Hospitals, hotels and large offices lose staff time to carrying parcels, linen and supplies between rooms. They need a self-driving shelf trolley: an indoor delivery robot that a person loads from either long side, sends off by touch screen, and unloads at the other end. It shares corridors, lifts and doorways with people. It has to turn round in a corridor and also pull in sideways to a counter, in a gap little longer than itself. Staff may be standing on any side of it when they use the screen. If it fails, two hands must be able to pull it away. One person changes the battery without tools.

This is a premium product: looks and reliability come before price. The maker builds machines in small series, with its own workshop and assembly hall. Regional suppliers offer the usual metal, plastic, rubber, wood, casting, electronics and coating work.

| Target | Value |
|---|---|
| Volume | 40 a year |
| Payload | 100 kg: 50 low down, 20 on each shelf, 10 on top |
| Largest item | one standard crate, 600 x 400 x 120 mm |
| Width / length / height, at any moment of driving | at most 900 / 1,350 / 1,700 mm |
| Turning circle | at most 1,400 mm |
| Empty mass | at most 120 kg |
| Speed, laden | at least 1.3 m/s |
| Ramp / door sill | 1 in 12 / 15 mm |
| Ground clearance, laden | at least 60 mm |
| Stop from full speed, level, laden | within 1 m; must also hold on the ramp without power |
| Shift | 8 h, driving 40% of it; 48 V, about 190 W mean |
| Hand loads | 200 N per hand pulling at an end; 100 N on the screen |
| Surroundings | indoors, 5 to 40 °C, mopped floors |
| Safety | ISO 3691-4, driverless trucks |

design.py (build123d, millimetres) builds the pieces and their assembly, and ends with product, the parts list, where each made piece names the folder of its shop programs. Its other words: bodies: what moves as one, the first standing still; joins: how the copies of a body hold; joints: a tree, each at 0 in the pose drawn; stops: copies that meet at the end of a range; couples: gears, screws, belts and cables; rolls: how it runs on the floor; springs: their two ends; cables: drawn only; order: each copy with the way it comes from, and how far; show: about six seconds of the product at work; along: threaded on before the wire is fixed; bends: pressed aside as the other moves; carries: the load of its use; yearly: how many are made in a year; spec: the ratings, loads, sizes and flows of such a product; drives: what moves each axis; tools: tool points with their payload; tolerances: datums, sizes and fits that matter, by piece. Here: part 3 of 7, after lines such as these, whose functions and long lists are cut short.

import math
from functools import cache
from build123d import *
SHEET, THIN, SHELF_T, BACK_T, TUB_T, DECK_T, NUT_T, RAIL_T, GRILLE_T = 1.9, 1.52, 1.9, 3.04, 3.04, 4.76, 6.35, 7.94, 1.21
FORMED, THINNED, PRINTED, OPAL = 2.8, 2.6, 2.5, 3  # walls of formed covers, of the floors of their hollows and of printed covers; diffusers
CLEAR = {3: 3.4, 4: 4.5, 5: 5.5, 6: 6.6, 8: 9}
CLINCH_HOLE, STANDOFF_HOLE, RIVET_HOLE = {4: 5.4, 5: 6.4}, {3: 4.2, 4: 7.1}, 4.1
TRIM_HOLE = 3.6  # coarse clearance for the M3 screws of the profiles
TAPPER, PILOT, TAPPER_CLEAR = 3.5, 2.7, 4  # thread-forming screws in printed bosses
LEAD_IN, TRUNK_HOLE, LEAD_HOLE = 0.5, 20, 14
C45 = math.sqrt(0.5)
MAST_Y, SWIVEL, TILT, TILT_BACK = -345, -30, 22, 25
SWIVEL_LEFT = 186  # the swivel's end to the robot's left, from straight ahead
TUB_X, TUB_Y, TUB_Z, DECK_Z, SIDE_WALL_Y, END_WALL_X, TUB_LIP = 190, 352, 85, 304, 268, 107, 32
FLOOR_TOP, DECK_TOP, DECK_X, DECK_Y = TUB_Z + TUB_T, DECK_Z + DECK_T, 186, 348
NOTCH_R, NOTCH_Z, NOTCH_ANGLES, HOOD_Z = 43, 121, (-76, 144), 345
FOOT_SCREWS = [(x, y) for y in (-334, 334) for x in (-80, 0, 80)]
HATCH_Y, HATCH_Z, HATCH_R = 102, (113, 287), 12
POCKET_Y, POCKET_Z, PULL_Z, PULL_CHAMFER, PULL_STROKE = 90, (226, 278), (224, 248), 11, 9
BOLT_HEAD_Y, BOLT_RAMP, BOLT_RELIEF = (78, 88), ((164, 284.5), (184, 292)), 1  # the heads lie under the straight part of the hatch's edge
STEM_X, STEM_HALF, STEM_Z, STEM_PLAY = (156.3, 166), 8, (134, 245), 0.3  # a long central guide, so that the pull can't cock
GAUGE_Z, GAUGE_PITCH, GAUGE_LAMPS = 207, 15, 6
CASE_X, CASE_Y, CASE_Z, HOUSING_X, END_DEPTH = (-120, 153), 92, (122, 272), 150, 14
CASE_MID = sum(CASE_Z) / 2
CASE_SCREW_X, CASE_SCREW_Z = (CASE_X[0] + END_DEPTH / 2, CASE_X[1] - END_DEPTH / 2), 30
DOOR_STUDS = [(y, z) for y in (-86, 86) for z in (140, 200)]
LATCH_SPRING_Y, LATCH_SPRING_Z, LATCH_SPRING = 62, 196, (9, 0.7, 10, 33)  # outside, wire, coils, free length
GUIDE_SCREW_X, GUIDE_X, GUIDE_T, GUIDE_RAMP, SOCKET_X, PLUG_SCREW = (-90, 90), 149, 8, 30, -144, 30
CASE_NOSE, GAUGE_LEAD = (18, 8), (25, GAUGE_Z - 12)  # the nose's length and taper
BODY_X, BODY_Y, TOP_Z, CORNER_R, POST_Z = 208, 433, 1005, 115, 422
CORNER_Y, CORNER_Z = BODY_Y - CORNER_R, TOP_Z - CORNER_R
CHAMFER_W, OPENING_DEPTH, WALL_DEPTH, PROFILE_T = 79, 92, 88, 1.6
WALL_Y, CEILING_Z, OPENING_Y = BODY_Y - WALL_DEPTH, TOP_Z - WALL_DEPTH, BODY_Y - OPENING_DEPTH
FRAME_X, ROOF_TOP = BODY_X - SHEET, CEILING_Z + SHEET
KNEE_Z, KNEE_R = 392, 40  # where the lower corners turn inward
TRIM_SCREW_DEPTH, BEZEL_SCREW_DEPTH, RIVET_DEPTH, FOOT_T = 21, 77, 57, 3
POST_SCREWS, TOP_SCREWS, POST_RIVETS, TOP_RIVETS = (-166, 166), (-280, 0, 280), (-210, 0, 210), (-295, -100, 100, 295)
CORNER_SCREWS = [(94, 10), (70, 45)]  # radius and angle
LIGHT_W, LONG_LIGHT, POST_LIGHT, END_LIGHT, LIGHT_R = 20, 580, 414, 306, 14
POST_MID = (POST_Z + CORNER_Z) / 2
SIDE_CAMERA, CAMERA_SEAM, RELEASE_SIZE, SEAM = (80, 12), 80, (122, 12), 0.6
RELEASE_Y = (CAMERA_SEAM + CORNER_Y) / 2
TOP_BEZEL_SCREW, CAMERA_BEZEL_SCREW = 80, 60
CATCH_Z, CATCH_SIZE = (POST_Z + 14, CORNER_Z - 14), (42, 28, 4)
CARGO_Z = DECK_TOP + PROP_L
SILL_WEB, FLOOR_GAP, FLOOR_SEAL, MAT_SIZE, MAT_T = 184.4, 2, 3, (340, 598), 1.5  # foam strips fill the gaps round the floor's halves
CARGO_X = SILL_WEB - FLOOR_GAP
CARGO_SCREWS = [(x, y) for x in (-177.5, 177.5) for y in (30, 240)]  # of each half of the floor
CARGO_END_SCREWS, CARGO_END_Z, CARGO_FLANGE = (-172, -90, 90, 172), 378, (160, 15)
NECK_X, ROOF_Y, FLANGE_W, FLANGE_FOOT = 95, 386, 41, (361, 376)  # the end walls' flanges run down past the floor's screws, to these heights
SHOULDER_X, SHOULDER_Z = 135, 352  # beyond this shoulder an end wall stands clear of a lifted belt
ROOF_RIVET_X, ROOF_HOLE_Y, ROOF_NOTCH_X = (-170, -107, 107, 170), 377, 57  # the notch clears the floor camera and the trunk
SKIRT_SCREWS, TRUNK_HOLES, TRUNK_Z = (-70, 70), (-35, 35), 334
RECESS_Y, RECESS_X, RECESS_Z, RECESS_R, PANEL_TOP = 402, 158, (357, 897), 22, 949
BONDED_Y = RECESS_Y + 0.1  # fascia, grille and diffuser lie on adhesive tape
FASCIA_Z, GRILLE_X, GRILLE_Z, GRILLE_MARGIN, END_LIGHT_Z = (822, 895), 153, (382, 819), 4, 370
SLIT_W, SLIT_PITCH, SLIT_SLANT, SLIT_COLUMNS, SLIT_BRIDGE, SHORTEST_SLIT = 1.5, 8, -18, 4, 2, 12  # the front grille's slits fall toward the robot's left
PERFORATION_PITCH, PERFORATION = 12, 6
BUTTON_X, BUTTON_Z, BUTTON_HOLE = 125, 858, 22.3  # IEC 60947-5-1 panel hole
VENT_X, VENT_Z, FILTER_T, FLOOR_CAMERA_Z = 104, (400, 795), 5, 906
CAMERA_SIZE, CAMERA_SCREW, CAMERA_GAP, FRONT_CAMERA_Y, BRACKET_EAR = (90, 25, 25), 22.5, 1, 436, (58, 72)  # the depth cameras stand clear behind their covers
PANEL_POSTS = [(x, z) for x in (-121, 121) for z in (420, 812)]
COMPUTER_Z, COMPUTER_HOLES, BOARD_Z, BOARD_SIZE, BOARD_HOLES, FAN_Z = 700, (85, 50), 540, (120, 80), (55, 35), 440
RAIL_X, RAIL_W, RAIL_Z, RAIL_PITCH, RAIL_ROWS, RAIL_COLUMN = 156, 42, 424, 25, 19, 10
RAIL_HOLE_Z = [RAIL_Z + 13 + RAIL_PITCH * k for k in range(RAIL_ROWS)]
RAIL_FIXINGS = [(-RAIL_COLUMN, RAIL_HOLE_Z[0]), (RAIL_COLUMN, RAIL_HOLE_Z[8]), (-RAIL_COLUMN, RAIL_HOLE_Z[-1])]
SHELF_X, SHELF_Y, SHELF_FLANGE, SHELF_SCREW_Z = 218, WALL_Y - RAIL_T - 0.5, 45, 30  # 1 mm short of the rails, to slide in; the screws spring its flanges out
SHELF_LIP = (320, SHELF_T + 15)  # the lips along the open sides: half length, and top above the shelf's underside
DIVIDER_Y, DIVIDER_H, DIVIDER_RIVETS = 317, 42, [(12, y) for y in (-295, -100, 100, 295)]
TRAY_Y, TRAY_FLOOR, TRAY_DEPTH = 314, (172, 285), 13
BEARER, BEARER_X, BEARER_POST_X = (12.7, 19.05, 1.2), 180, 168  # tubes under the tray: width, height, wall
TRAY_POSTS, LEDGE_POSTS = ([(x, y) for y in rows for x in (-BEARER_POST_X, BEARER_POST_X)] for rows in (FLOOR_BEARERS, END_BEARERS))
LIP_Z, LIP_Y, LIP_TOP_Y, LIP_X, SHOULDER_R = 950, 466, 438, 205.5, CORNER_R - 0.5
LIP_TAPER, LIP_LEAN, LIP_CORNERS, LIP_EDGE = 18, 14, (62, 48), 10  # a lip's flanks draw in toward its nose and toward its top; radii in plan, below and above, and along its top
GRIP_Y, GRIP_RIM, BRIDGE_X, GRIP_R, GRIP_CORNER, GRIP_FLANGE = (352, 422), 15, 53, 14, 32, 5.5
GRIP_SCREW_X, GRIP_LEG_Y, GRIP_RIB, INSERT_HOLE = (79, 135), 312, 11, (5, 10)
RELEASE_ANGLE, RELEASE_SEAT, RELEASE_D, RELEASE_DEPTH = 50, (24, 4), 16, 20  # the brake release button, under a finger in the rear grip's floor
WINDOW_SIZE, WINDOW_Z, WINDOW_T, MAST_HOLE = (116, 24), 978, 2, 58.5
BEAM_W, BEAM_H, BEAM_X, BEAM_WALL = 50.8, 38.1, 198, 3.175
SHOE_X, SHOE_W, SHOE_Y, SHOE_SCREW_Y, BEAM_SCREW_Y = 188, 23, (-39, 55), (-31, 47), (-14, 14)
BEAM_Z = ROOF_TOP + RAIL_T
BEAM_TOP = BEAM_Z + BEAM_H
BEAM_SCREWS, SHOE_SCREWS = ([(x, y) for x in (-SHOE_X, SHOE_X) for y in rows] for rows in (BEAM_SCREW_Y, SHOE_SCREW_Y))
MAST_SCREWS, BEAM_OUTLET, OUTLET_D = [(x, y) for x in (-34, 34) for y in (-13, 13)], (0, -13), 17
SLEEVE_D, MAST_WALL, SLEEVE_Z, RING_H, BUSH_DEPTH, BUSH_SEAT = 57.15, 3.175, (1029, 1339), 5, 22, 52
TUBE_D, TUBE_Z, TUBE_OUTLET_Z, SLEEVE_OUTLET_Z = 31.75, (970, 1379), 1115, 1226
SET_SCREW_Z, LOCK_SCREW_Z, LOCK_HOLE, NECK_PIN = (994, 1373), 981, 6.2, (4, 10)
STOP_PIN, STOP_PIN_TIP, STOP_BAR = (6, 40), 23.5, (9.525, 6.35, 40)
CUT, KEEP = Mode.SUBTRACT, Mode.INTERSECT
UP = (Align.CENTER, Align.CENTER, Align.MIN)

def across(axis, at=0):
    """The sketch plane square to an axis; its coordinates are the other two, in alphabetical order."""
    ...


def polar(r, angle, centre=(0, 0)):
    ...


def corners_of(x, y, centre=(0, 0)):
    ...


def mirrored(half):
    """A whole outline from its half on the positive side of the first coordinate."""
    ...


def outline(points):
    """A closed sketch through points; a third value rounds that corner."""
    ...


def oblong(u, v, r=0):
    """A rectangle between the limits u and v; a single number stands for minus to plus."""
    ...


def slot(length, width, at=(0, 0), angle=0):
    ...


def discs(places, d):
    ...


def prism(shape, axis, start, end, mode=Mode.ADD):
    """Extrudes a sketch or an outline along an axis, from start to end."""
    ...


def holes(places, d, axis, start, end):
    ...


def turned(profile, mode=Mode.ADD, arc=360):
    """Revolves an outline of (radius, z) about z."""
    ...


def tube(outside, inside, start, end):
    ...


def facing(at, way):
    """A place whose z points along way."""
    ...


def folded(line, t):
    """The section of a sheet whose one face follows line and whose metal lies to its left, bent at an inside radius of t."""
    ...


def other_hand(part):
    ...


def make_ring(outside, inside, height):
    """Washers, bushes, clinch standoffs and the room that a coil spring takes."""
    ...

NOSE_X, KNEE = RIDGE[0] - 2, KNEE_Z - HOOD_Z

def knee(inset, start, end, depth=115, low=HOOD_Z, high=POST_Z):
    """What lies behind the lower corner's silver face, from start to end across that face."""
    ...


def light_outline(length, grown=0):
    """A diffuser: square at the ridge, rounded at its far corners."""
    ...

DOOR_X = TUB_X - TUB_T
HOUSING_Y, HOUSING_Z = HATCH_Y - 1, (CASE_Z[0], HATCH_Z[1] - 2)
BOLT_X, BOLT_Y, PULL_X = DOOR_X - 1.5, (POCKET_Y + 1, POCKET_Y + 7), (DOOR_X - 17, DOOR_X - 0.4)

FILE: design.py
def gauge_lamps():
    return [(GAUGE_PITCH * (k - (GAUGE_LAMPS - 1) / 2), GAUGE_Z) for k in range(GAUGE_LAMPS)]


def case_end(start, end, screw_x):
    """The frame that plugs into the two shells, with bosses for their screws."""
    y, z = CASE_Y - THIN, (CASE_Z[0] + THIN + 0.2, CASE_Z[1] - THIN - 0.2)
    prism(oblong(y, z, 3), "X", start, end)
    prism(oblong(y - PRINTED, (z[0] + PRINTED, z[1] - PRINTED), 3), "X", start, end, CUT)
    for side in (-1, 1):
        places = [(screw_x, CASE_MID + dz) for dz in (-CASE_SCREW_Z, CASE_SCREW_Z)]
        prism(discs(places, 10), "Y", side * (y - 12), side * y)
        holes(places, PILOT, "Y", side * (y - 12), side * y)


BOLT_BACK, BOLT_HEAD_Z = BOLT_RAMP[0][0], (POCKET_Z[1] + 1, HATCH_Z[1] - 4)


def make_latch_housing():
    floor, front, slots = PULL_Z[0] - PULL_STROKE - BOLT_RELIEF, HOUSING_X + 3, BOLT_BACK - 0.4
    with BuildPart() as housing:
        prism(oblong(HOUSING_Y, HOUSING_Z, HATCH_R), "X", front, DOOR_X)
        prism(oblong(POCKET_Y - 2, (floor, POCKET_Z[1] + 1), 3), "X", front + 3, DOOR_X, CUT)  # room for the fingers
        prism(oblong(BOLT_Y[1] + BOLT_RELIEF, (floor, PULL_Z[1] + BOLT_RELIEF)), "X", slots, DOOR_X, CUT)
        for side in (-1, 1):
            prism(oblong((side * (BOLT_Y[0] - BOLT_RELIEF), side * (BOLT_Y[1] + BOLT_RELIEF)), (floor, HOUSING_Z[1])), "X", slots, DOOR_X, CUT)
            prism(oblong((side * (BOLT_HEAD_Y[0] - BOLT_RELIEF), side * BOLT_Y[1]), (BOLT_HEAD_Z[0] - PULL_STROKE - BOLT_RELIEF, HOUSING_Z[1])), "X", slots, DOOR_X, CUT)
            prism(oblong((side * (BOLT_Y[1] - 1), side * HOUSING_Y), (HOUSING_Z[1] - 8, HOUSING_Z[1])), "X", slots, DOOR_X, CUT)
            prism(oblong((side * LATCH_SPRING_Y - 5, side * LATCH_SPRING_Y + 5), (LATCH_SPRING_Z, floor)), "X", DOOR_X - 13.5, DOOR_X, CUT)
        prism(mirrored([(78, HOUSING_Z[0] + 3, 6), (78, LATCH_SPRING_Z - 3, 3), (52, LATCH_SPRING_Z - 3), (52, floor - 1.8)]), "X", front + 3, DOOR_X, CUT)
        prism(oblong(STEM_HALF + 3.5, (HOUSING_Z[0], STEM_Z[1] + 3)), "X", front, STEM_X[1])
        prism(oblong(STEM_HALF + STEM_PLAY, (STEM_Z[0] - PULL_STROKE, STEM_Z[1])), "X", STEM_X[0] - STEM_PLAY, DOOR_X, CUT)  # the stem's groove, whose ends stop the pull
        case_end(CASE_X[1] - END_DEPTH, front, CASE_SCREW_X[1])
        holes(DOOR_STUDS, CLEAR[4], "X", HOUSING_X - 20, DOOR_X)
        holes(DOOR_STUDS, 14, "X", HOUSING_X - 20, DOOR_X - 10)
        holes([GAUGE_LEAD], 8, "X", HOUSING_X, DOOR_X)
    return housing.part


def make_battery_pull():
    (low, top), (back, face), (toe, tip) = PULL_Z, PULL_X, BOLT_RAMP
    with BuildPart() as scoop:  # the chamfer of its upper edge turns up at both ends
        prism(oblong(POCKET_Y, (top - PULL_CHAMFER - 2, top + 40), PULL_CHAMFER + 3), "X", face - PULL_CHAMFER, face + 2)
        chamfer(scoop.edges().group_by(Axis.X)[0], PULL_CHAMFER + 1.9)
    with BuildPart() as pull:
        prism([(back, low), (face, low), (face, top), (back, top, 3)], "Y", -BOLT_Y[1], BOLT_Y[1])
        add(scoop.part, mode=CUT)
        prism([(STEM_X[0], STEM_Z[0]), (STEM_X[1], STEM_Z[0]), (STEM_X[1], low), (back + 2, low), (back + 2, STEM_Z[1]), (STEM_X[0], STEM_Z[1])], "Y", -STEM_HALF, STEM_HALF)
        for side in (-1, 1):  # bolts with a lead-in of 20 degrees, which stand a little behind the hatch's edge
            prism(oblong((BOLT_BACK, face), (low, BOLT_HEAD_Z[1])), "Y", side * BOLT_Y[0], side * BOLT_Y[1])
            prism(oblong((BOLT_BACK, face), BOLT_HEAD_Z), "Y", side * BOLT_HEAD_Y[0], side * BOLT_Y[1])
            prism([(BOLT_BACK, BOLT_HEAD_Z[0]), (BOLT_X, BOLT_HEAD_Z[0]), (BOLT_X, tip[1]), tip, toe], "Y", side * BOLT_HEAD_Y[0], side * BOLT_HEAD_Y[1])
    return pull.part


def make_latch_spring():  # drawn as the room that its coils take
    return make_ring(LATCH_SPRING[0], LATCH_SPRING[0] - 2 * LATCH_SPRING[1], PULL_Z[0] - LATCH_SPRING_Z)


def make_battery_shell():
    high = CASE_MID - CASE_Z[0] - 0.3
    with BuildPart() as shell:
        prism(folded([(-CASE_Y, high), (-CASE_Y, 0), (CASE_Y, 0), (CASE_Y, high)], THIN), "X", *CASE_X)
        holes([(x, CASE_MID - CASE_Z[0] - CASE_SCREW_Z) for x in CASE_SCREW_X], TAPPER_CLEAR, "Y", -CASE_Y, CASE_Y)
    return shell.part


def case_nose(inset):
    length, taper = CASE_NOSE
    with BuildPart() as nose:
        loft([across("X", CASE_X[0] - out) * oblong(CASE_Y - by, (CASE_Z[0] + by, CASE_Z[1] - by), 3) for out, by in ((0, inset), (length, inset + taper))], ruled=True)
    return nose.part


def make_battery_end():  # its tapered nose finds the hatch and the guides, and guards the plug
    with BuildPart() as end:
        add(case_nose(0))
        add(case_nose(3), mode=CUT)
        case_end(CASE_X[0], CASE_X[0] + END_DEPTH, CASE_SCREW_X[0])
        prism(oblong(CASE_Y - THIN - 1, (CASE_Z[0] + 3, CASE_Z[1] - 3), 3), "X", CASE_X[0], CASE_X[0] + 3)
        places = [(y, CASE_MID) for y in (-PLUG_SCREW, PLUG_SCREW)]
        prism(discs(places, 9), "X", CASE_X[0], CASE_X[0] + 12)
        holes(places, PILOT, "X", CASE_X[0], CASE_X[0] + 12)
        prism(oblong(18, (CASE_MID - 8, CASE_MID + 8), 3), "X", CASE_X[0], CASE_X[0] + 3, CUT)
    return end.part


PACK_X, PACK_TOP, PAD_T = (CASE_X[0] + 24, CASE_X[1] - 20), CASE_Z[1] - 4, 3.5  # room for two layers of standing cells


def make_cell_pack():
    with BuildPart() as pack:
        prism(oblong(PACK_X, CASE_Y - 6, 6), "Z", CASE_Z[0] + THIN, PACK_TOP)
    return pack.part


def make_pack_pad():
    with BuildPart() as pad:
        Box(200, 140, PAD_T, align=UP)
    return pad.part


def make_battery_plug():
    with BuildPart() as plug:
        prism(oblong(PLUG_SCREW + 6, 12, 4), "Z", 0, 3)
        prism(oblong(19.7, 8.7, 3), "Z", 3, 18)
        chamfer(plug.edges().group_by(Axis.Z)[-1], 1.5)
        holes([(-PLUG_SCREW, 0), (PLUG_SCREW, 0)], TAPPER_CLEAR, "Z", 0, 3)
    return plug.part


def make_battery_socket():
    reach = CASE_X[0] - SOCKET_X
    with BuildPart() as body:
        prism(oblong(PLUG_SCREW + 6, 12, 4), "Z", 0, 3)
        prism(oblong(23, 12, 4), "Z", 3, reach - 4)
        prism(oblong(20, 9, 3), "Z", reach - 18, reach, CUT)
        holes([(-PLUG_SCREW, 0), (PLUG_SCREW, 0)], CLEAR[4], "Z", 0, 3)
    return body.part


def make_charge_gauge():
    with BuildPart() as gauge:
        prism(oblong(46, (GAUGE_Z - 5, GAUGE_Z + 5)), "X", DOOR_X - 4, DOOR_X)
        prism(discs(gauge_lamps(), 3.6), "X", DOOR_X, TUB_X)
    return gauge.part


# ---------------------------------------------------------------- Cargo body
def corner_screws():
    return [polar(r, angle, (CORNER_Y, CORNER_Z)) for r, angle in CORNER_SCREWS]


def post_row(depth, places):
    return [(BODY_Y - depth, POST_MID + z) for z in places]


def top_row(depth, places):
    return [(y, TOP_Z - depth) for y in places]


def both_ends(places):
    return [(side * y, z) for side in (1, -1) for y, z in places]


TRIM_SCREWS = both_ends(post_row(TRIM_SCREW_DEPTH, POST_SCREWS)) + top_row(TRIM_SCREW_DEPTH, TOP_SCREWS)
TOP_BEZEL_SCREWS = both_ends(top_row(BEZEL_SCREW_DEPTH, (CAMERA_BEZEL_SCREW, RELEASE_Y - TOP_BEZEL_SCREW, RELEASE_Y + TOP_BEZEL_SCREW)))
BEZEL_SCREWS = both_ends(post_row(BEZEL_SCREW_DEPTH, POST_SCREWS)) + TOP_BEZEL_SCREWS
SIDE_RIVETS = both_ends(post_row(RIVET_DEPTH, POST_RIVETS)) + top_row(RIVET_DEPTH, TOP_RIVETS)
SIDE_LEAD = (50, TOP_Z - 38)
COMPUTER_SCREWS, BOARD_SCREWS = corners_of(*COMPUTER_HOLES, (0, COMPUTER_Z)), corners_of(*BOARD_HOLES, (0, BOARD_Z))
FAN_SCREWS = [(-25, FAN_Z - 25), (25, FAN_Z + 25)]
RAIL_SCREWS = [(side * RAIL_X + x, z) for side in (1, -1) for x, z in RAIL_FIXINGS]
EAR_RIVETS = [(side * sum(BRACKET_EAR) / 2, ROOF_HOLE_Y) for side in (1, -1)]
GRIP_SCREWS, LEG_SCREWS = ([(side * x, y) for side in (1, -1) for x in GRIP_SCREW_X] for y in (ROOF_HOLE_Y, GRIP_LEG_Y))


def make_end_wall():
    back, (low, toe), top, edge = WALL_Y + SHEET, FLANGE_FOOT, CEILING_Z - 2 * SHEET, WALL_Y + FLANGE_W
    with BuildPart() as wall:
        shoulder = [(NECK_X, SHOULDER_Z, 20), (SHOULDER_X - low + SHOULDER_Z, SHOULDER_Z, 5), (SHOULDER_X, low, 5)]
        prism(mirrored([(NECK_X, DECK_TOP + 2 * SHEET), *shoulder, (FRAME_X - 2 * SHEET, low), (FRAME_X - 2 * SHEET, top)]), "Y", WALL_Y, back)
        prism(folded([(-FRAME_X, edge), (-FRAME_X, WALL_Y), (FRAME_X, WALL_Y), (FRAME_X, edge)], SHEET), "Z", low, top - 3)
        prism([(edge - toe + low, low), (edge, low), (edge, toe)], "X", -BODY_X, BODY_X, CUT)
        prism(folded([(ROOF_Y, CEILING_Z), (WALL_Y, CEILING_Z), (WALL_Y, top - 20)], SHEET), "X", 7 - FRAME_X, FRAME_X - 7)
        prism(folded([(WALL_Y - 22, DECK_TOP), (back, DECK_TOP), (back, HOOD_Z - 10)], SHEET), "X", -NECK_X, NECK_X)
        prism(oblong(ROOF_NOTCH_X, (WALL_Y + 6, ROOF_Y + 5), 3), "Z", top, CEILING_Z, CUT)
        for places, d in (([(x, ROOF_HOLE_Y) for x in ROOF_RIVET_X] + EAR_RIVETS, RIVET_HOLE), (GRIP_SCREWS, CLEAR[4]), ([(x, -MAST_Y - y) for x, y in SHOE_SCREWS if y < 0], CLEAR[5])):
            holes(places, d, "Z", top, CEILING_Z)
        holes([p for p in FOOT_SCREWS if p[1] > 0], CLEAR[5], "Z", DECK_TOP, DECK_TOP + SHEET)
        holes(post_row(RIVET_DEPTH, POST_RIVETS), RIVET_HOLE, "X", -BODY_X, BODY_X)
        holes(post_row(BEZEL_SCREW_DEPTH, POST_SCREWS), TRIM_HOLE, "X", -BODY_X, BODY_X)
        for places, d in (
            (RAIL_SCREWS, CLEAR[8]), (PANEL_POSTS + [(x, TRUNK_Z) for x in SKIRT_SCREWS], TAPPER_CLEAR), ([(x, TRUNK_Z) for x in TRUNK_HOLES], TRUNK_HOLE),
            ([(x, CARGO_END_Z) for x in CARGO_END_SCREWS], CLINCH_HOLE[5]), (COMPUTER_SCREWS + FAN_SCREWS, STANDOFF_HOLE[4]), (BOARD_SCREWS, STANDOFF_HOLE[3]),
        ):
            holes(places, d, "Y", WALL_Y, back)
    return wall.part


def make_side_plate():
    inset, low = FORMED + 0.2, POST_Z + 2
    with BuildPart() as plate:
        half = [(WALL_Y, CEILING_Z, CORNER_R - WALL_DEPTH), (WALL_Y, low), (BODY_Y - inset, low, 2), (BODY_Y - inset, TOP_Z - inset, CORNER_R - inset)]
        prism(mirrored(half), "X", FRAME_X, BODY_X)
        for places, d in ((TRIM_SCREWS + BEZEL_SCREWS, TRIM_HOLE), (SIDE_RIVETS, RIVET_HOLE), (both_ends(corner_screws()), TAPPER_CLEAR), ([SIDE_LEAD], LEAD_HOLE)):
            holes(places, d, "X", FRAME_X, BODY_X)
    return plate.part


def make_roof():
    with BuildPart() as roof:
        prism(folded([(-FRAME_X, CEILING_Z + FLANGE_W), (-FRAME_X, CEILING_Z), (FRAME_X, CEILING_Z), (FRAME_X, CEILING_Z + FLANGE_W)], SHEET), "Y", -ROOF_Y, ROOF_Y)
        for side in (1, -1):
            prism(oblong((side * (TRAY_Y - 4), side * (ROOF_Y + 5)), (LIP_Z - 2, TOP_Z), 3), "X", -BODY_X, BODY_X, CUT)  # room for the lips
            prism(oblong(ROOF_NOTCH_X, (side * (WALL_Y + 4), side * (ROOF_Y + 5)), 3), "Z", CEILING_Z, ROOF_TOP, CUT)
        for places, d in (([(x, ROOF_HOLE_Y) for x in ROOF_RIVET_X] + EAR_RIVETS, RIVET_HOLE), (GRIP_SCREWS + LEG_SCREWS, CLEAR[4])):
            holes([(x, side * y) for x, y in places for side in (1, -1)], d, "Z", CEILING_Z, ROOF_TOP)
        holes(TRAY_POSTS + LEDGE_POSTS, TAPPER_CLEAR, "Z", CEILING_Z, ROOF_TOP)
        holes([(x, MAST_Y + y) for x, y in SHOE_SCREWS], CLEAR[5], "Z", CEILING_Z, ROOF_TOP)
        holes(top_row(RIVET_DEPTH, TOP_RIVETS), RIVET_HOLE, "X", -BODY_X, BODY_X)
        holes(TOP_BEZEL_SCREWS, TRIM_HOLE, "X", -BODY_X, BODY_X)
        holes(both_ends(corner_screws()[1:]), TAPPER_CLEAR, "X", -BODY_X, BODY_X)
    return roof.part


def make_cargo_floor():
    """One of two halves, which lift out over the sills and open the chassis; the mat covers their seam."""
    edge, (half, drop) = FLOOR_GAP / 2 + SHEET, CARGO_FLANGE
    with BuildPart() as floor:
        prism(folded([(FLOOR_GAP / 2, CARGO_Z), (WALL_Y, CARGO_Z), (WALL_Y, CARGO_END_Z + 10)], SHEET), "X", -CARGO_X, CARGO_X)
        prism(oblong(half + 3, 8), "Z", CARGO_Z, CARGO_Z + SHEET, CUT)  # relief of the bend
        prism(folded([(edge, CARGO_Z - drop), (edge, CARGO_Z), (20, CARGO_Z)], SHEET), "X", -half, half)
        holes(CARGO_SCREWS, TRIM_HOLE, "Z", CARGO_Z, CARGO_Z + SHEET)
        holes([(x, CARGO_END_Z) for x in CARGO_END_SCREWS], CLEAR[5], "Y", -WALL_Y, WALL_Y)
    return floor.part


def make_floor_seal(length, height):
    with BuildPart() as seal:
        Box(FLOOR_SEAL, length, height, align=(Align.MAX, Align.CENTER, Align.MIN))
    return seal.part


def make_floor_mat():
    with BuildPart() as mat:
        prism(oblong(MAT_SIZE[0] / 2, MAT_SIZE[1] / 2, 8), "Z", 0, MAT_T)
    return mat.part


def make_tray_mat():
    with BuildPart() as mat:
        prism(oblong(TRAY_FLOOR[0] - 4, TRAY_FLOOR[1] - 4, 10), "Z", 0, MAT_T)
    return mat.part


RAIL_HOLES = [(x, z - RAIL_Z) for z in RAIL_HOLE_Z for x in (-RAIL_COLUMN, RAIL_COLUMN)]


def make_shelf_rail():
    with BuildPart() as rail:
        prism(oblong(RAIL_W / 2, (0, RAIL_HOLE_Z[-1] + 11 - RAIL_Z), 2), "Y", -RAIL_T, 0)
        holes(RAIL_HOLES, 8, "Y", -RAIL_T, 0)
    return rail.part


SHELF_SCREWS = [(side * (RAIL_X - RAIL_COLUMN), SHELF_SCREW_Z) for side in (1, -1)]


def shelf():
    prism(folded([(-SHELF_Y, SHELF_FLANGE), (-SHELF_Y, 0), (SHELF_Y, 0), (SHELF_Y, SHELF_FLANGE)], SHELF_T), "X", -SHELF_X, SHELF_X)
    prism(mirrored([(SHELF_X, -1), (SHELF_X, SHELF_FLANGE, 10)]), "Y", -SHELF_Y, SHELF_Y, KEEP)
    half, top = SHELF_LIP
    with BuildPart(mode=Mode.PRIVATE) as lips:  # they keep a crate from sliding off
        prism(folded([(-SHELF_X, top), (-SHELF_X, 0), (SHELF_X, 0), (SHELF_X, top)], SHELF_T), "Y", -half, half)
        prism(mirrored([(half, -1), (half, top, 5)]), "X", -SHELF_X, SHELF_X, KEEP)
    for side in (-1, 1):
        prism(oblong((side * (SHELF_X - 6), side * (SHELF_X + 1)), half + 3), "Z", 0, SHELF_T, CUT)  # relief of the bends
    add(lips.part)
    holes(SHELF_SCREWS, CLEAR[8], "Y", -SHELF_Y, SHELF_Y)


def make_lower_shelf():
    with BuildPart() as pan:
        shelf()
    return pan.part


def make_upper_shelf():
    with BuildPart() as pan:
        shelf()
        holes(DIVIDER_RIVETS, RIVET_HOLE, "Z", 0, SHELF_T)
    return pan.part


def make_divider():
    with BuildPart() as divider:
        prism(folded([(-SHEET / 2, DIVIDER_H), (-SHEET / 2, 0), (22, 0)], SHEET), "Y", -DIVIDER_Y, DIVIDER_Y)
        prism(mirrored([(DIVIDER_Y, -1), (DIVIDER_Y, DIVIDER_H, 5)]), "X", -SHEET, 22, KEEP)
        holes(DIVIDER_RIVETS, RIVET_HOLE, "Z", 0, SHEET)
    return divider.part


RIB_SECTION, RIB_Y = (38.1, 19.05, 1.6), SHELF_Y - 6


def make_shelf_rib():
    width, height, wall = RIB_SECTION
    with BuildPart() as rib:
        prism(oblong(width / 2, height / 2), "Y", -RIB_Y, RIB_Y)
        prism(oblong(width / 2 - wall, height / 2 - wall), "Y", -RIB_Y, RIB_Y, CUT)
    return rib.part


# The surround's sections: u runs up the silver face from its outer edge, v inward from it. The side plate lies on u = v.
def on_plate(depth, off=0):
    return (depth + off) * C45, (depth - off) * C45


RIDGE_V = OPENING_DEPTH / C45 - CHAMFER_W
TRIM_SECTION = [
    (0.7, 0), (CHAMFER_W - 1, 0), (CHAMFER_W, 1), (CHAMFER_W, OPAL), (CHAMFER_W - PROFILE_T, OPAL), (CHAMFER_W - PROFILE_T, PROFILE_T),
    (PROFILE_T + FOOT_T / C45 + 2, PROFILE_T), (PROFILE_T + FOOT_T / C45 + 2, PROFILE_T + 2), on_plate(29, FOOT_T), on_plate(29), (0.7, 0.7),
]
BEZEL_BACK, CHANNEL = CHAMFER_W - PROFILE_T, CHAMFER_W - LIGHT_W + 2
BEZEL_SECTION = [
    (CHAMFER_W, OPAL), (CHAMFER_W, RIDGE_V), on_plate(OPENING_DEPTH), on_plate(69), on_plate(69, FOOT_T), on_plate(OPENING_DEPTH - PROFILE_T, FOOT_T), (BEZEL_BACK, RIDGE_V - 0.7),
    (BEZEL_BACK, 10 + PROFILE_T), (CHANNEL, 10 + PROFILE_T), (CHANNEL, OPAL), (CHANNEL + PROFILE_T, OPAL), (CHANNEL + PROFILE_T, 10), (BEZEL_BACK, 10), (BEZEL_BACK, OPAL),
]  # with the light strip's channel
PLATE_NORMAL = (0, -C45, C45)


def foot_holes(depth, places):
    return [facing((x, *on_plate(depth)), PLATE_NORMAL) for x in places]


def tapped_foot(depth, places):
    with Locations(*foot_holes(depth, places)):
        Cylinder(3 / 2, 2 * FOOT_T + 1, mode=CUT)  # M3


def trim(length, light, screws):
    prism(TRIM_SECTION, "X", -length / 2, length / 2)
    prism(Pos(0, CHAMFER_W) * Rot(0, 0, 180) * light_outline(light, 0.2), "Z", 0, OPAL, CUT)
    tapped_foot(TRIM_SCREW_DEPTH, screws)

TOP_L, SIDE_L, TOP_BEZEL_L, CAMERA_BEZEL_L = (length - SEAM for length in (2 * CORNER_Y, CORNER_Z - POST_Z, CORNER_Y - CAMERA_SEAM, 2 * CAMERA_SEAM))
SIDE_CAMERA_V, RELEASE_V = 26, RIDGE_V - 9


def make_top_trim():
    with BuildPart() as top:
        trim(TOP_L, LONG_LIGHT, TOP_SCREWS)
    return top.part


def make_post_trim():
    with BuildPart() as post:
        trim(SIDE_L, POST_LIGHT, POST_SCREWS)
    return post.part


def slotted_bezel(length, opening, v, screw):
    prism(BEZEL_SECTION, "X", -length / 2, length / 2)
    prism(slot(*opening, (0, v)), "Y", BEZEL_BACK, CHAMFER_W, CUT)
    tapped_foot(BEZEL_SCREW_DEPTH, (-screw, screw))


def make_top_bezel():
    with BuildPart() as bezel:
        slotted_bezel(TOP_BEZEL_L, RELEASE_SIZE, RELEASE_V, TOP_BEZEL_SCREW)
    return bezel.part


def make_camera_bezel():
    with BuildPart() as bezel:
        slotted_bezel(CAMERA_BEZEL_L, SIDE_CAMERA, SIDE_CAMERA_V, CAMERA_BEZEL_SCREW)
    return bezel.part


def make_post_bezel():
    with BuildPart() as bezel:
        prism(BEZEL_SECTION, "X", -SIDE_L / 2, SIDE_L / 2)
        tapped_foot(BEZEL_SCREW_DEPTH, POST_SCREWS)
    return bezel.part


def round_corner(section):
    """A section of the surround, swept a quarter turn about z; z = 0 is the side plate."""
    turned([(CORNER_R - (u + v) * C45, (u - v) * C45, *r) for u, v, *r in section], arc=90)


def make_corner_trim():
    with BuildPart() as corner:
        round_corner([(0.7, 0), (CHAMFER_W, 0, 1.5), (CHAMFER_W, OPAL), (OPAL + 2 / C45, OPAL), on_plate(12, 2), on_plate(12), (0.7, 0.7)])
        for r, angle in [*CORNER_SCREWS, (CORNER_SCREWS[0][0], 90 - CORNER_SCREWS[0][1])]:  # bosses for either end of the side
            turned_to = CORNER_R - r
            with BuildPart(mode=Mode.PRIVATE) as boss:
                prism(discs([polar(r, angle)], 9), "Z", 0, turned_to + 4)
                turned([(CORNER_R - 2, 0), (CORNER_R - 62, 60), (CORNER_R, 60), (CORNER_R, 0)], CUT)
            add(boss.part)
            holes([polar(r, angle)], PILOT, "Z", 0, 13)
    return corner.part


def make_corner_bezel():
    with BuildPart() as corner:
        round_corner([(CHAMFER_W, OPAL), (CHAMFER_W, RIDGE_V), on_plate(OPENING_DEPTH), on_plate(80), on_plate(80, PRINTED), on_plate(OPENING_DEPTH - PRINTED, PRINTED),
                      (CHAMFER_W - PRINTED, RIDGE_V - 1), (CHAMFER_W - PRINTED, OPAL + 2), (CHAMFER_W - 12, OPAL + 2), (CHAMFER_W - 12, OPAL)])
    return corner.part


def panel_outline(grown=0):
    x = BODY_X - 0.2 + grown
    return mirrored([(x - KNEE * C45, HOOD_Z), (x, KNEE_Z, 50), (x, PANEL_TOP)])


@cache
def make_foot_trim_left():
    with BuildPart() as foot:
        add(knee(0, 0, CHAMFER_W, high=POST_Z - 0.3))
        add(knee(3, -1, CHAMFER_W + 1, depth=120), mode=CUT)
        prism(panel_outline(0.3), "Y", WALL_Y, BODY_Y, CUT)
    return foot.part


def make_foot_trim_right():
    return other_hand(make_foot_trim_left())


def diffuser(length):
    with BuildPart() as opal:
        prism(light_outline(length), "Z", -OPAL, 0)
    return opal.part


def make_long_diffuser():
    return diffuser(LONG_LIGHT)


def make_post_diffuser():
    return diffuser(POST_LIGHT)


def make_end_diffuser():
    return diffuser(END_LIGHT)


@cache
def make_light_strip(length):
    with BuildPart() as strip:
        Box(length, 10, 3, align=UP)
    return strip.part


def make_side_camera():
    with BuildPart() as camera:
        prism(slot(SIDE_CAMERA[0] - 0.4, SIDE_CAMERA[1] - 0.4, (0, SIDE_CAMERA_V)), "Y", BEZEL_BACK, CHAMFER_W - 0.5)
        prism(oblong(45, (SIDE_CAMERA_V - 10, SIDE_CAMERA_V + 10), 4), "Y", BEZEL_BACK - 12, BEZEL_BACK)
    return camera.part


def make_door_release():
    """Finger recess by which a side door, an accessory, is pulled off."""
    length, width = RELEASE_SIZE
    with BuildPart() as release:
        prism(slot(length - 0.5, width - 0.5, (0, RELEASE_V)), "Y", BEZEL_BACK, CHAMFER_W)
        prism(slot(length + 4, width + 3, (0, RELEASE_V - 0.5)), "Y", BEZEL_BACK - 4, BEZEL_BACK)
        prism(slot(length - 4, width - 4, (0, RELEASE_V)), "Y", BEZEL_BACK - 2, CHAMFER_W, CUT)
    return release.part


def make_door_catch():
    """Keeper for a side door's hook."""
    length, width, height = CATCH_SIZE
    with BuildPart() as catch:
        prism(oblong(width / 2 - 0.5, (OPAL + 1, OPAL + 1 + length), 3), "Y", CHAMFER_W, CHAMFER_W + height)
        prism(slot(17, 6, (0, OPAL + 11)), "Y", CHAMFER_W + 1, CHAMFER_W + height, CUT)
    return catch.part


def panel_form(inset, past=0):
    """All that lies behind the end panel's face, or so far inside it; past lets it run on beyond the trimmed edge."""
    rise, r = BODY_Y - RECESS_Y + 2, CORNER_R - inset
    top = math.degrees(math.asin((PANEL_TOP + past - CORNER_Z) / r))
    slope, knee_z = C45, KNEE_Z + math.tan(math.atan(C45) / 2) * inset
    with BuildSketch() as side:
        with BuildLine():
            start = polar(r, top, (CORNER_Y, CORNER_Z))
            ThreePointArc(start, polar(r, top / 2, (CORNER_Y, CORNER_Z)), (BODY_Y - inset, CORNER_Z))
            FilletPolyline((BODY_Y - inset, CORNER_Z), (BODY_Y - inset, knee_z), (BODY_Y - inset - (knee_z - HOOD_Z + past) * slope, HOOD_Z - past), radius=50 - inset)
            Polyline((BODY_Y - inset - (knee_z - HOOD_Z + past) * slope, HOOD_Z - past), (WALL_Y + 30, HOOD_Z - past), (WALL_Y + 30, start[1]), start)
        make_face()
    sunk = min(inset, THINNED)
    grown = rise + inset / C45 - sunk
    with BuildPart() as recess:
        prism(oblong(RECESS_X + grown, (RECESS_Z[0] - grown, RECESS_Z[1] + grown), RECESS_R + grown), "Y", RECESS_Y - sunk, BODY_Y + 10)
        chamfer(recess.edges().group_by(Axis.Y)[0], rise)
    with BuildPart() as form:
        prism(side.sketch, "X", -BODY_X - past, BODY_X + past)
        add(recess.part, mode=CUT)
        if not inset:  # the hot sheet rounds the recess's rim and floor
            fillet(form.edges(Select.NEW).filter_by(lambda e: min(v.Y for v in e.vertices()) > RECESS_Y + 1), 3.5)
            fillet(form.faces().filter_by_position(Axis.Y, RECESS_Y - 0.1, RECESS_Y + 0.1).sort_by(SortBy.AREA)[-1].edges(), 2.5)
    return form.part


PANEL_WINDOWS = [(VENT_X, VENT_Z, 12), (BUTTON_X + 23, (BUTTON_Z - 23, BUTTON_Z + 23), 8), (END_LIGHT / 2 - 14, (END_LIGHT_Z - 6, END_LIGHT_Z + 6), 5), (43, (FASCIA_Z[1] - 5, FLOOR_CAMERA_Z + 5), 4.5)]


def make_end_panel():
    with BuildPart() as panel:
        add(panel_form(0))
        add(panel_form(FORMED, 2), mode=CUT)
        prism(panel_outline(), "Y", WALL_Y, BODY_Y + 1, KEEP)
        for window in [*PANEL_WINDOWS, (BODY_X, (HOOD_Z, HOOD_Z + SEAM))]:
            prism(oblong(*window), "Y", WALL_Y, BODY_Y, CUT)
    return panel.part


def make_panel_post():
    length = RECESS_Y - THINNED - WALL_Y - SHEET
    with BuildPart() as post:
        turned([(0, 0), (13, 0), (13, 2), (7, 8), (6, length), (PILOT / 2, length), (PILOT / 2, length - 14), (0, length - 14)])
    return post.part


UNDER_FLOOR, UNDER_RIM = TOP_Z - TRAY_DEPTH - THINNED, TOP_Z - FORMED


def make_tray_bearer():
    width, height, wall = BEARER
    with BuildPart() as bearer:
        prism(oblong(width / 2, height / 2), "X", -BEARER_X, BEARER_X)
        prism(oblong(width / 2 - wall, height / 2 - wall), "X", -BEARER_X, BEARER_X, CUT)
    return bearer.part


def bearer_post(under):
    """Stands on the roof, and holds a bearer in its saddle."""
    half, length = BEARER[0] / 2 + 0.15, under - BEARER[1] - ROOF_TOP
    with BuildPart() as post:
        turned([(0, 14), (PILOT / 2, 14), (PILOT / 2, 0), (6, 0), (5, length), (0, length)])
        prism(oblong(7, half + 2), "Z", length - 3, length + 6)
        prism(oblong(7, half), "Z", length, length + 6, CUT)
    return post.part


def make_tray_post():
    return bearer_post(UNDER_FLOOR)


def make_ledge_post():
    return bearer_post(UNDER_RIM)


def fascia(buttons):
    prism(mirrored([(RECESS_X - 2, FASCIA_Z[0], 2), (RECESS_X - 2, FASCIA_Z[1], RECESS_R - 2)]), "Y", BONDED_Y, BONDED_Y + TUB_T)
    holes([(x, BUTTON_Z) for x in buttons], BUTTON_HOLE, "Y", BONDED_Y, BONDED_Y + TUB_T)


def make_front_fascia():
    with BuildPart() as plate:
        fascia([BUTTON_X])
    return plate.part


def make_rear_fascia():
    with BuildPart() as plate:
        fascia([BUTTON_X, -BUTTON_X])
    return plate.part


GRILLE_HALF = (GRILLE_Z[1] - GRILLE_Z[0]) / 2
FIELD_X, FIELD_Y = GRILLE_X - GRILLE_MARGIN, GRILLE_HALF - GRILLE_MARGIN
PERFORATION_COUNT = [int((2 * half - PERFORATION) / PERFORATION_PITCH) + 1 for half in (FIELD_X, FIELD_Y)]


def slits():
    """Middle and length of each slit: slanting rows, parted by bridges that are staggered from row to row."""
    (along, rise), step = polar(1, SLIT_SLANT), 2 * FIELD_X / SLIT_COLUMNS
    slope, found = rise / along, []
    rows = int((FIELD_Y + abs(slope) * FIELD_X) / SLIT_PITCH)
    for row in range(-rows, rows + 1):
        first, last = sorted((edge - row * SLIT_PITCH) / slope for edge in (-FIELD_Y, FIELD_Y))
        for column in range(SLIT_COLUMNS + 1):
            bridge = step * (column - row % 2 / 2) - FIELD_X
            start, end = max(bridge, first, -FIELD_X), min(bridge + step, last, FIELD_X)
            x, length = (start + end) / 2, (end - start) / along - SLIT_BRIDGE
            if length >= SHORTEST_SLIT:
                found.append(((x, row * SLIT_PITCH + slope * x), length))
    return found


def perforated(openings):
    extrude(Face(Wire.make_rect(2 * GRILLE_X, 2 * GRILLE_HALF), openings), amount=GRILLE_T, dir=(0, 0, 1), clean=False)


def make_grille():
    field = [slot(length, SLIT_W, middle, SLIT_SLANT).wire() for middle, length in slits()]
    with BuildPart() as grille:
        perforated(field)
    return grille.part


def make_rear_grille():
    vent = Wire.make_rect(PERFORATION, PERFORATION)
    field = [place * vent for place in GridLocations(PERFORATION_PITCH, PERFORATION_PITCH, *PERFORATION_COUNT).local_locations]
    with BuildPart() as grille:
        perforated(field)
    return grille.part


def make_air_filter():  # cut oversize: it holds in the panel's window, and pulls out for washing
    with BuildPart() as pad:
        prism(oblong(VENT_X + 0.5, (VENT_Z[0] - 0.5, VENT_Z[1] + 0.5), 12.5), "Y", BONDED_Y - FILTER_T, BONDED_Y)
    return pad.part


CAMERA_SCREWS, CAMERA_DEPTH = [(-CAMERA_SCREW, 0), (CAMERA_SCREW, 0)], CAMERA_SIZE[2]
FLOOR_CAMERA = Plane((0, RECESS_Y + FLOOR_CAMERA_Z - RECESS_Z[1], FLOOR_CAMERA_Z), x_dir=(1, 0, 0), z_dir=(0, C45, -C45)).offset(-FORMED - CAMERA_GAP)
CAMERA_BACK = FLOOR_CAMERA.offset(-CAMERA_DEPTH)


def make_depth_camera():
    with BuildPart() as camera:
        prism(oblong(CAMERA_SIZE[0] / 2, CAMERA_SIZE[1] / 2, 6), "Z", -CAMERA_DEPTH, 0)
        holes(CAMERA_SCREWS, 3, "Z", -CAMERA_DEPTH, 5 - CAMERA_DEPTH)
    return camera.part


def on_slope(y):
    """A point of the 45 degree face that a floor camera is screwed to."""
    return y, CAMERA_BACK.origin.Z + y - CAMERA_BACK.origin.Y


def camera_bracket():
    """Riveted to roof and end wall, it keeps a camera's aim when the covers come off."""
    (inner, outer), root = BRACKET_EAR, CAMERA_BACK.origin.Y + ROOF_TOP - CAMERA_BACK.origin.Z
    prism(folded([on_slope(root + 3), on_slope(root + 19)], SHEET), "X", -outer, outer)
    for side in (1, -1):
        prism(folded([(ROOF_HOLE_Y - 7, ROOF_TOP), on_slope(root), on_slope(root + 5)], SHEET), "X", side * inner, side * outer)
    holes(EAR_RIVETS, RIVET_HOLE, "Z", ROOF_TOP, ROOF_TOP + SHEET)
    extrude(CAMERA_BACK * discs(CAMERA_SCREWS, 3.2), amount=-SHEET, mode=CUT)


def make_rear_camera_bracket():
    with BuildPart() as bracket:
        camera_bracket()
    return bracket.part


def make_front_camera_bracket():
    upright = FRONT_CAMERA_Y - CAMERA_DEPTH
    with BuildPart() as bracket:
        camera_bracket()
        prism(folded([on_slope(upright - 12), on_slope(upright), (upright, WINDOW_Z + 10)], SHEET), "X", -CAMERA_SCREW - 8, CAMERA_SCREW + 8)
        holes([(x, WINDOW_Z) for x, _ in CAMERA_SCREWS], 3.2, "Y", upright - SHEET, upright)
    return bracket.part


def make_stop_body():
    with BuildPart() as body:
        turned([(0, -13), (11, -13), (11, 0), (14.75, 0), (14.75, 11, 1.2), (9.15, 11), (9.15, -1), (0, -1)])
    return body.part


def make_stop_head():
    with BuildPart() as head:
        turned([(0, 4), (9, 4), (9, 16), (20, 16, 1.5), (20, 33, 6), (0, 33)])
    return head.part


def make_stop_contacts():
    with BuildPart() as contacts:
        prism(oblong(14.75, 14.75, 2), "Z", -19, -13)
        prism(oblong(14.75, 19), "Z", -47, -19)
    return contacts.part


def make_power_button():
    with BuildPart() as button:
        turned([(0, -30), (9, -30), (9, -16), (11, -16), (11, 0), (12.5, 0), (12.5, 1), (11.3, 2.2), (9, 2.2), (9, 1.2), (8.5, 1.2), (8.5, 2.5), (0, 2.5)])
    return button.part


def make_release_button():
    r = RELEASE_D / 2
    with BuildPart() as button:
        turned([(0, -RELEASE_DEPTH), (r - 1, -RELEASE_DEPTH), (r - 1, -12), (r, -12), (r, 0), (r + 1, 0), (r + 1, 1), (r, 1.8), (r - 2, 1.8), (r - 2, 3.5, 1), (0, 3.5)])
    return button.part


def wall_unit(hole_x, hole_y, hole, height):
    """A boxed unit with two flanges, for the standoffs on an end wall."""
    prism(oblong(hole_x + 6, hole_y + 7, 4), "Z", 0, 2)
    prism(oblong(hole_x - 7, hole_y + 7, 4), "Z", 2, height)
    holes(corners_of(hole_x, hole_y), hole, "Z", 0, 2)


def make_computer():
    with BuildPart() as computer:
        wall_unit(*COMPUTER_HOLES, CLEAR[4], 38)
        with Locations((0, 0, 38)):
            with GridLocations(9, 0, 16, 1):  # fins
                Box(5.5, 120, 18, mode=CUT)
    return computer.part


def make_router():
    with BuildPart() as router:
        wall_unit(*COMPUTER_HOLES, CLEAR[4], 28)
    return router.part


def make_safety_controller():
    with BuildPart() as controller:
        wall_unit(*BOARD_HOLES, CLEAR[3], 34)
    return controller.part


def make_interface_board():
    with BuildPart() as board:
        prism(oblong(BOARD_SIZE[0] / 2, BOARD_SIZE[1] / 2), "Z", 0, 1.6)
        holes(corners_of(*BOARD_HOLES), 3.2, "Z", 0, 1.6)
    return board.part


def make_fan():
    with BuildPart() as fan:
        prism(oblong(30, 30, 4), "Z", 0, 15)
        holes([(0, 0)], 57, "Z", 0, 15)
        holes(corners_of(25, 25), 4.3, "Z", 0, 15)
        tube(28, 4, 0, 14)
        with Locations((0, 0, 1.2)):
            with PolarLocations(21, 3):  # struts
                Box(16, 3, 2.4)
        with Locations((0, 0, 8.5)):
            with PolarLocations(20, 7):  # blades
                Box(15, 14, 1, rotation=(38, 0, 0))
    return fan.part


def make_loudspeaker():
    with BuildPart() as speaker:
        prism(oblong(22, 35, 4), "Z", 0, 30)
        turned([(0, 25), (6, 25), (17, 30), (0, 30)], CUT)
    return speaker.part


def tray_form(inset, past=0):
    sunk = min(inset, THINNED)
    grown = TRAY_DEPTH + inset / C45 - sunk
    with BuildPart() as well:
        prism(oblong(TRAY_FLOOR[0] + grown + 2, TRAY_FLOOR[1] + grown + 2, 14 + grown), "Z", TOP_Z - TRAY_DEPTH - sunk, TOP_Z + 10)
        chamfer(well.edges().group_by(Axis.Z)[0], TRAY_DEPTH + 2)
    with BuildPart() as form:
        prism(oblong(BODY_X - 0.2 + past, TRAY_Y - 0.3 + past), "Z", TOP_Z - TRAY_DEPTH - 10, TOP_Z - inset)
        add(well.part, mode=CUT)
    return form.part


def make_top_tray():
    with BuildPart() as tray:
        add(tray_form(0))
        add(tray_form(FORMED, 2), mode=CUT)
    return tray.part


LIP_SLOPE = (LIP_Y - LIP_TOP_Y) / (TOP_Z - LIP_Z)
LIP_DRAW, LIP_BATTER = (math.tan(math.radians(angle)) for angle in (LIP_TAPER, LIP_LEAN))
GRIP_MIDDLE = sum(GRIP_SCREW_X) / 2
RELEASE_FACE = Plane((GRIP_MIDDLE, *polar(CORNER_R + 0.5, RELEASE_ANGLE, (CORNER_Y, CORNER_Z))), x_dir=(1, 0, 0), z_dir=(0, *polar(1, RELEASE_ANGLE)))


def lip_flank(y, z=TOP_Z):
    return LIP_X - (y - TRAY_Y) * LIP_DRAW + (TOP_Z - z) * LIP_BATTER


def lip_form(inset, past=0, below=0):
    """The solid under a lip's face, or so far inside it: a tapered nose that grows out of the body's rounded shoulder."""
    root, (low_r, top_r) = TRAY_Y - past, LIP_CORNERS

    def plan(z):
        share, sunk = (TOP_Z - z) / (TOP_Z - LIP_Z), inset * math.hypot(1, LIP_DRAW, LIP_BATTER)
        nose, back = LIP_TOP_Y + (TOP_Z - z) * LIP_SLOPE - inset * math.hypot(1, LIP_SLOPE), root - 20
        return across("Z", z) * outline(mirrored([(lip_flank(back, z) - sunk, back), (lip_flank(nose, z) - sunk, nose, top_r + share * (low_r - top_r) - inset)]))

    with BuildPart() as form:
        loft([plan(LIP_Z - below), plan(TOP_Z - inset)], ruled=True)
        fillet(form.edges().group_by(Axis.Z)[-1].filter_by(lambda e: e.center().Y > root - 19), LIP_EDGE - inset)
        prism(discs([(CORNER_Y, CORNER_Z)], 2 * (SHOULDER_R - inset)), "X", -BODY_X - 30, BODY_X + 30)
        prism(oblong(LIP_X + past, (root, LIP_Y + 20)), "Z", LIP_Z - below, TOP_Z + 1, KEEP)
    return form.part


def grip_plan(inner=0, grown=0):
    """A grip's opening, which follows the lip's flank and nose: from the bridge at inner to one side, or from side to side."""
    near, far, rim = GRIP_Y[0] - grown, GRIP_Y[1] + grown, (GRIP_RIM - grown) * math.hypot(1, LIP_DRAW)
    side = [(lip_flank(near) - rim, near, GRIP_R + grown), (lip_flank(far) - rim, far, GRIP_CORNER + grown)]
    return outline(side + [(inner - grown, y, GRIP_R + grown) for y in (far, near)] if inner else mirrored(side))


def front_grips():
    return [grip_plan(BRIDGE_X), grip_plan(BRIDGE_X).mirror(Plane.YZ)]


def lip(openings):
    add(lip_form(0))
    add(lip_form(FORMED, 2, 2), mode=CUT)
    for opening in openings:
        prism(opening, "Z", TOP_Z - 5, TOP_Z, CUT)


def make_rear_lip():
    openings = [grip_plan()]
    with BuildPart() as cover:
        lip(openings)
    return cover.part


def make_front_lip():
    openings = front_grips()
    with BuildPart() as cover:
        lip(openings)
        holes([(0, -MAST_Y)], MAST_HOLE, "Z", TOP_Z - 5, TOP_Z)
        prism(slot(*WINDOW_SIZE, (0, WINDOW_Z)), "Y", LIP_TOP_Y - 5, LIP_Y, CUT)
    return cover.part


@cache
def grip_liner(inner):
    """The +x side of a hand's pocket under a lip's opening; its floor follows the body's rounded shoulder."""
    under, floor = TOP_Z - FORMED, LIP_Z + 6

    def basin(grown):
        with BuildPart() as solid:
            prism(grip_plan(inner, grown), "Z", floor - grown, under)
            prism(discs([(CORNER_Y, CORNER_Z)], 2 * (CORNER_R - grown)), "X", -BODY_X, BODY_X, CUT)
        return solid.part

    near, far, over = -MAST_Y - BEAM_W / 2 - 1, -MAST_Y + BEAM_W / 2 + 1, BEAM_TOP + 2
    saddle = [
        (GRIP_LEG_Y - 6, ROOF_TOP), (near, ROOF_TOP), (near, over, 2), (far, over, 2), (far, ROOF_TOP), (ROOF_HOLE_Y + 6, ROOF_TOP),
        (GRIP_Y[1] - 8, floor - 2), (GRIP_Y[1] - 8, under - 5), (GRIP_Y[0] - 4, under - 1), (GRIP_LEG_Y - 6, over + 12),
    ]
    with BuildPart() as liner:
        add(basin(PRINTED))
        prism(grip_plan(inner, GRIP_FLANGE), "Z", under - PRINTED, under)
        for x in GRIP_SCREW_X:  # ribs straddle the mast's beam and lead a pull into the roof
            prism(saddle, "X", x - GRIP_RIB / 2, x + GRIP_RIB / 2)
            holes([(x, GRIP_LEG_Y), (x, ROOF_HOLE_Y)], INSERT_HOLE[0], "Z", ROOF_TOP, ROOF_TOP + INSERT_HOLE[1])
        add(basin(0), mode=CUT)
        split(bisect_by=Plane.YZ)  # the rear liner is too long for the nylon printer, and is parted in the middle
    return liner.part


def make_rear_grip_liner_left():
    seat_d, seat_t = RELEASE_SEAT
    with BuildPart() as liner:
        add(grip_liner(0))
        extrude(RELEASE_FACE * discs([(0, 0)], seat_d), amount=-seat_t)
        extrude(RELEASE_FACE * discs([(0, 0)], RELEASE_D + 0.3), amount=-seat_t, mode=CUT)
    return liner.part


def make_rear_grip_liner_right():
    return other_hand(grip_liner(0))


def make_front_grip_liner_left():
    return other_hand(grip_liner(BRIDGE_X))


def make_front_grip_liner_right():
    return grip_liner(BRIDGE_X)


def make_camera_window():  # lies behind the lip's opening
    with BuildPart() as window:
        prism(slot(WINDOW_SIZE[0] + 10, WINDOW_SIZE[1] + 10), "Z", -WINDOW_T, 0)
    return window.part


# ---------------------------------------------------------------- Mast: about its own axis
BAR_BACK = round(math.sqrt((SLEEVE_D / 2 - MAST_WALL) ** 2 - (STOP_BAR[0] / 2) ** 2), 2)  # the stop bar's two edges lie in the sleeve's bore
BAR_CORNER = Vector(BAR_BACK - STOP_BAR[1], STOP_BAR[0] / 2)
STOP_ANGLE = round(math.degrees(math.atan2(BAR_CORNER.Y, BAR_CORNER.X) + math.asin(STOP_PIN[0] / 2 / BAR_CORNER.length)), 1)  # between pin and bar where they touch
PIN_ANGLE = SWIVEL_LEFT - 90 + STOP_ANGLE


def make_mast_beam():
    with BuildPart() as beam:
        prism(oblong(BEAM_W / 2, (BEAM_Z, BEAM_TOP)), "X", -BEAM_X, BEAM_X)
        prism(oblong(BEAM_W / 2 - BEAM_WALL, (BEAM_Z + BEAM_WALL, BEAM_TOP - BEAM_WALL)), "X", -BEAM_X, BEAM_X, CUT)
        for places, d in ((MAST_SCREWS, CLEAR[5]), ([(0, 0)], 25), (BEAM_SCREWS, 10)):
            holes(places, d, "Z", BEAM_TOP - BEAM_WALL, BEAM_TOP)
        for places, d in ((BEAM_SCREWS, CLEAR[5]), ([BEAM_OUTLET], OUTLET_D)):
            holes(places, d, "Z", BEAM_Z, BEAM_Z + BEAM_WALL)
    return beam.part


SHOE_THREADS = [(0, y) for y in SHOE_SCREW_Y + BEAM_SCREW_Y]


def make_beam_shoe():  # spreads the mast's moment along the roof's edge
    with BuildPart() as shoe:
        prism(oblong(SHOE_W / 2, SHOE_Y, 3), "Z", 0, RAIL_T)
        holes(SHOE_THREADS, 5, "Z", 0, RAIL_T)
    return shoe.part


def make_nut_plate():
    with BuildPart() as plate:
        prism(oblong(42, BEAM_W / 2 - BEAM_WALL - 0.5, 3), "Z", 0, NUT_T)
        holes([(0, 0)], 30, "Z", 0, NUT_T)
        holes(MAST_SCREWS, 5, "Z", 0, NUT_T)
    return plate.part


FOOT_TOP = SLEEVE_Z[0] - RING_H
MAST_FOOT_OUTSIDE = [(SLEEVE_D / 2 - LEAD_IN, FOOT_TOP), (SLEEVE_D / 2, FOOT_TOP - LEAD_IN), (SLEEVE_D / 2, BEAM_TOP + 7), (44, BEAM_TOP + 7), (44, BEAM_TOP)]
MAST_FOOT_PILOT = [(11.9, BEAM_TOP - 3), (12.4, BEAM_TOP - 2.5), (12.4, BEAM_TOP), (44, BEAM_TOP)]
MAST_FOOT_INSIDE = [(TUBE_D / 2 + 0.55, FOOT_TOP), (TUBE_D / 2 + 0.05, FOOT_TOP - LEAD_IN), (TUBE_D / 2 + 0.05, TUBE_Z[0]), (10, TUBE_Z[0]), (10, BEAM_TOP - 3)]


def make_mast_foot():
    with BuildPart() as foot:
        turned(MAST_FOOT_OUTSIDE + MAST_FOOT_PILOT[-2::-1] + MAST_FOOT_INSIDE[::-1])
        holes(MAST_SCREWS, CLEAR[5], "Z", BEAM_TOP, BEAM_TOP + 7)
        holes([(0, SET_SCREW_Z[0]), (0, LOCK_SCREW_Z)], 6, "Y", 0, SLEEVE_D)
    return foot.part


def radial(angle, r, z):
    return facing((*polar(r, angle), z), (*polar(1, angle), 0))
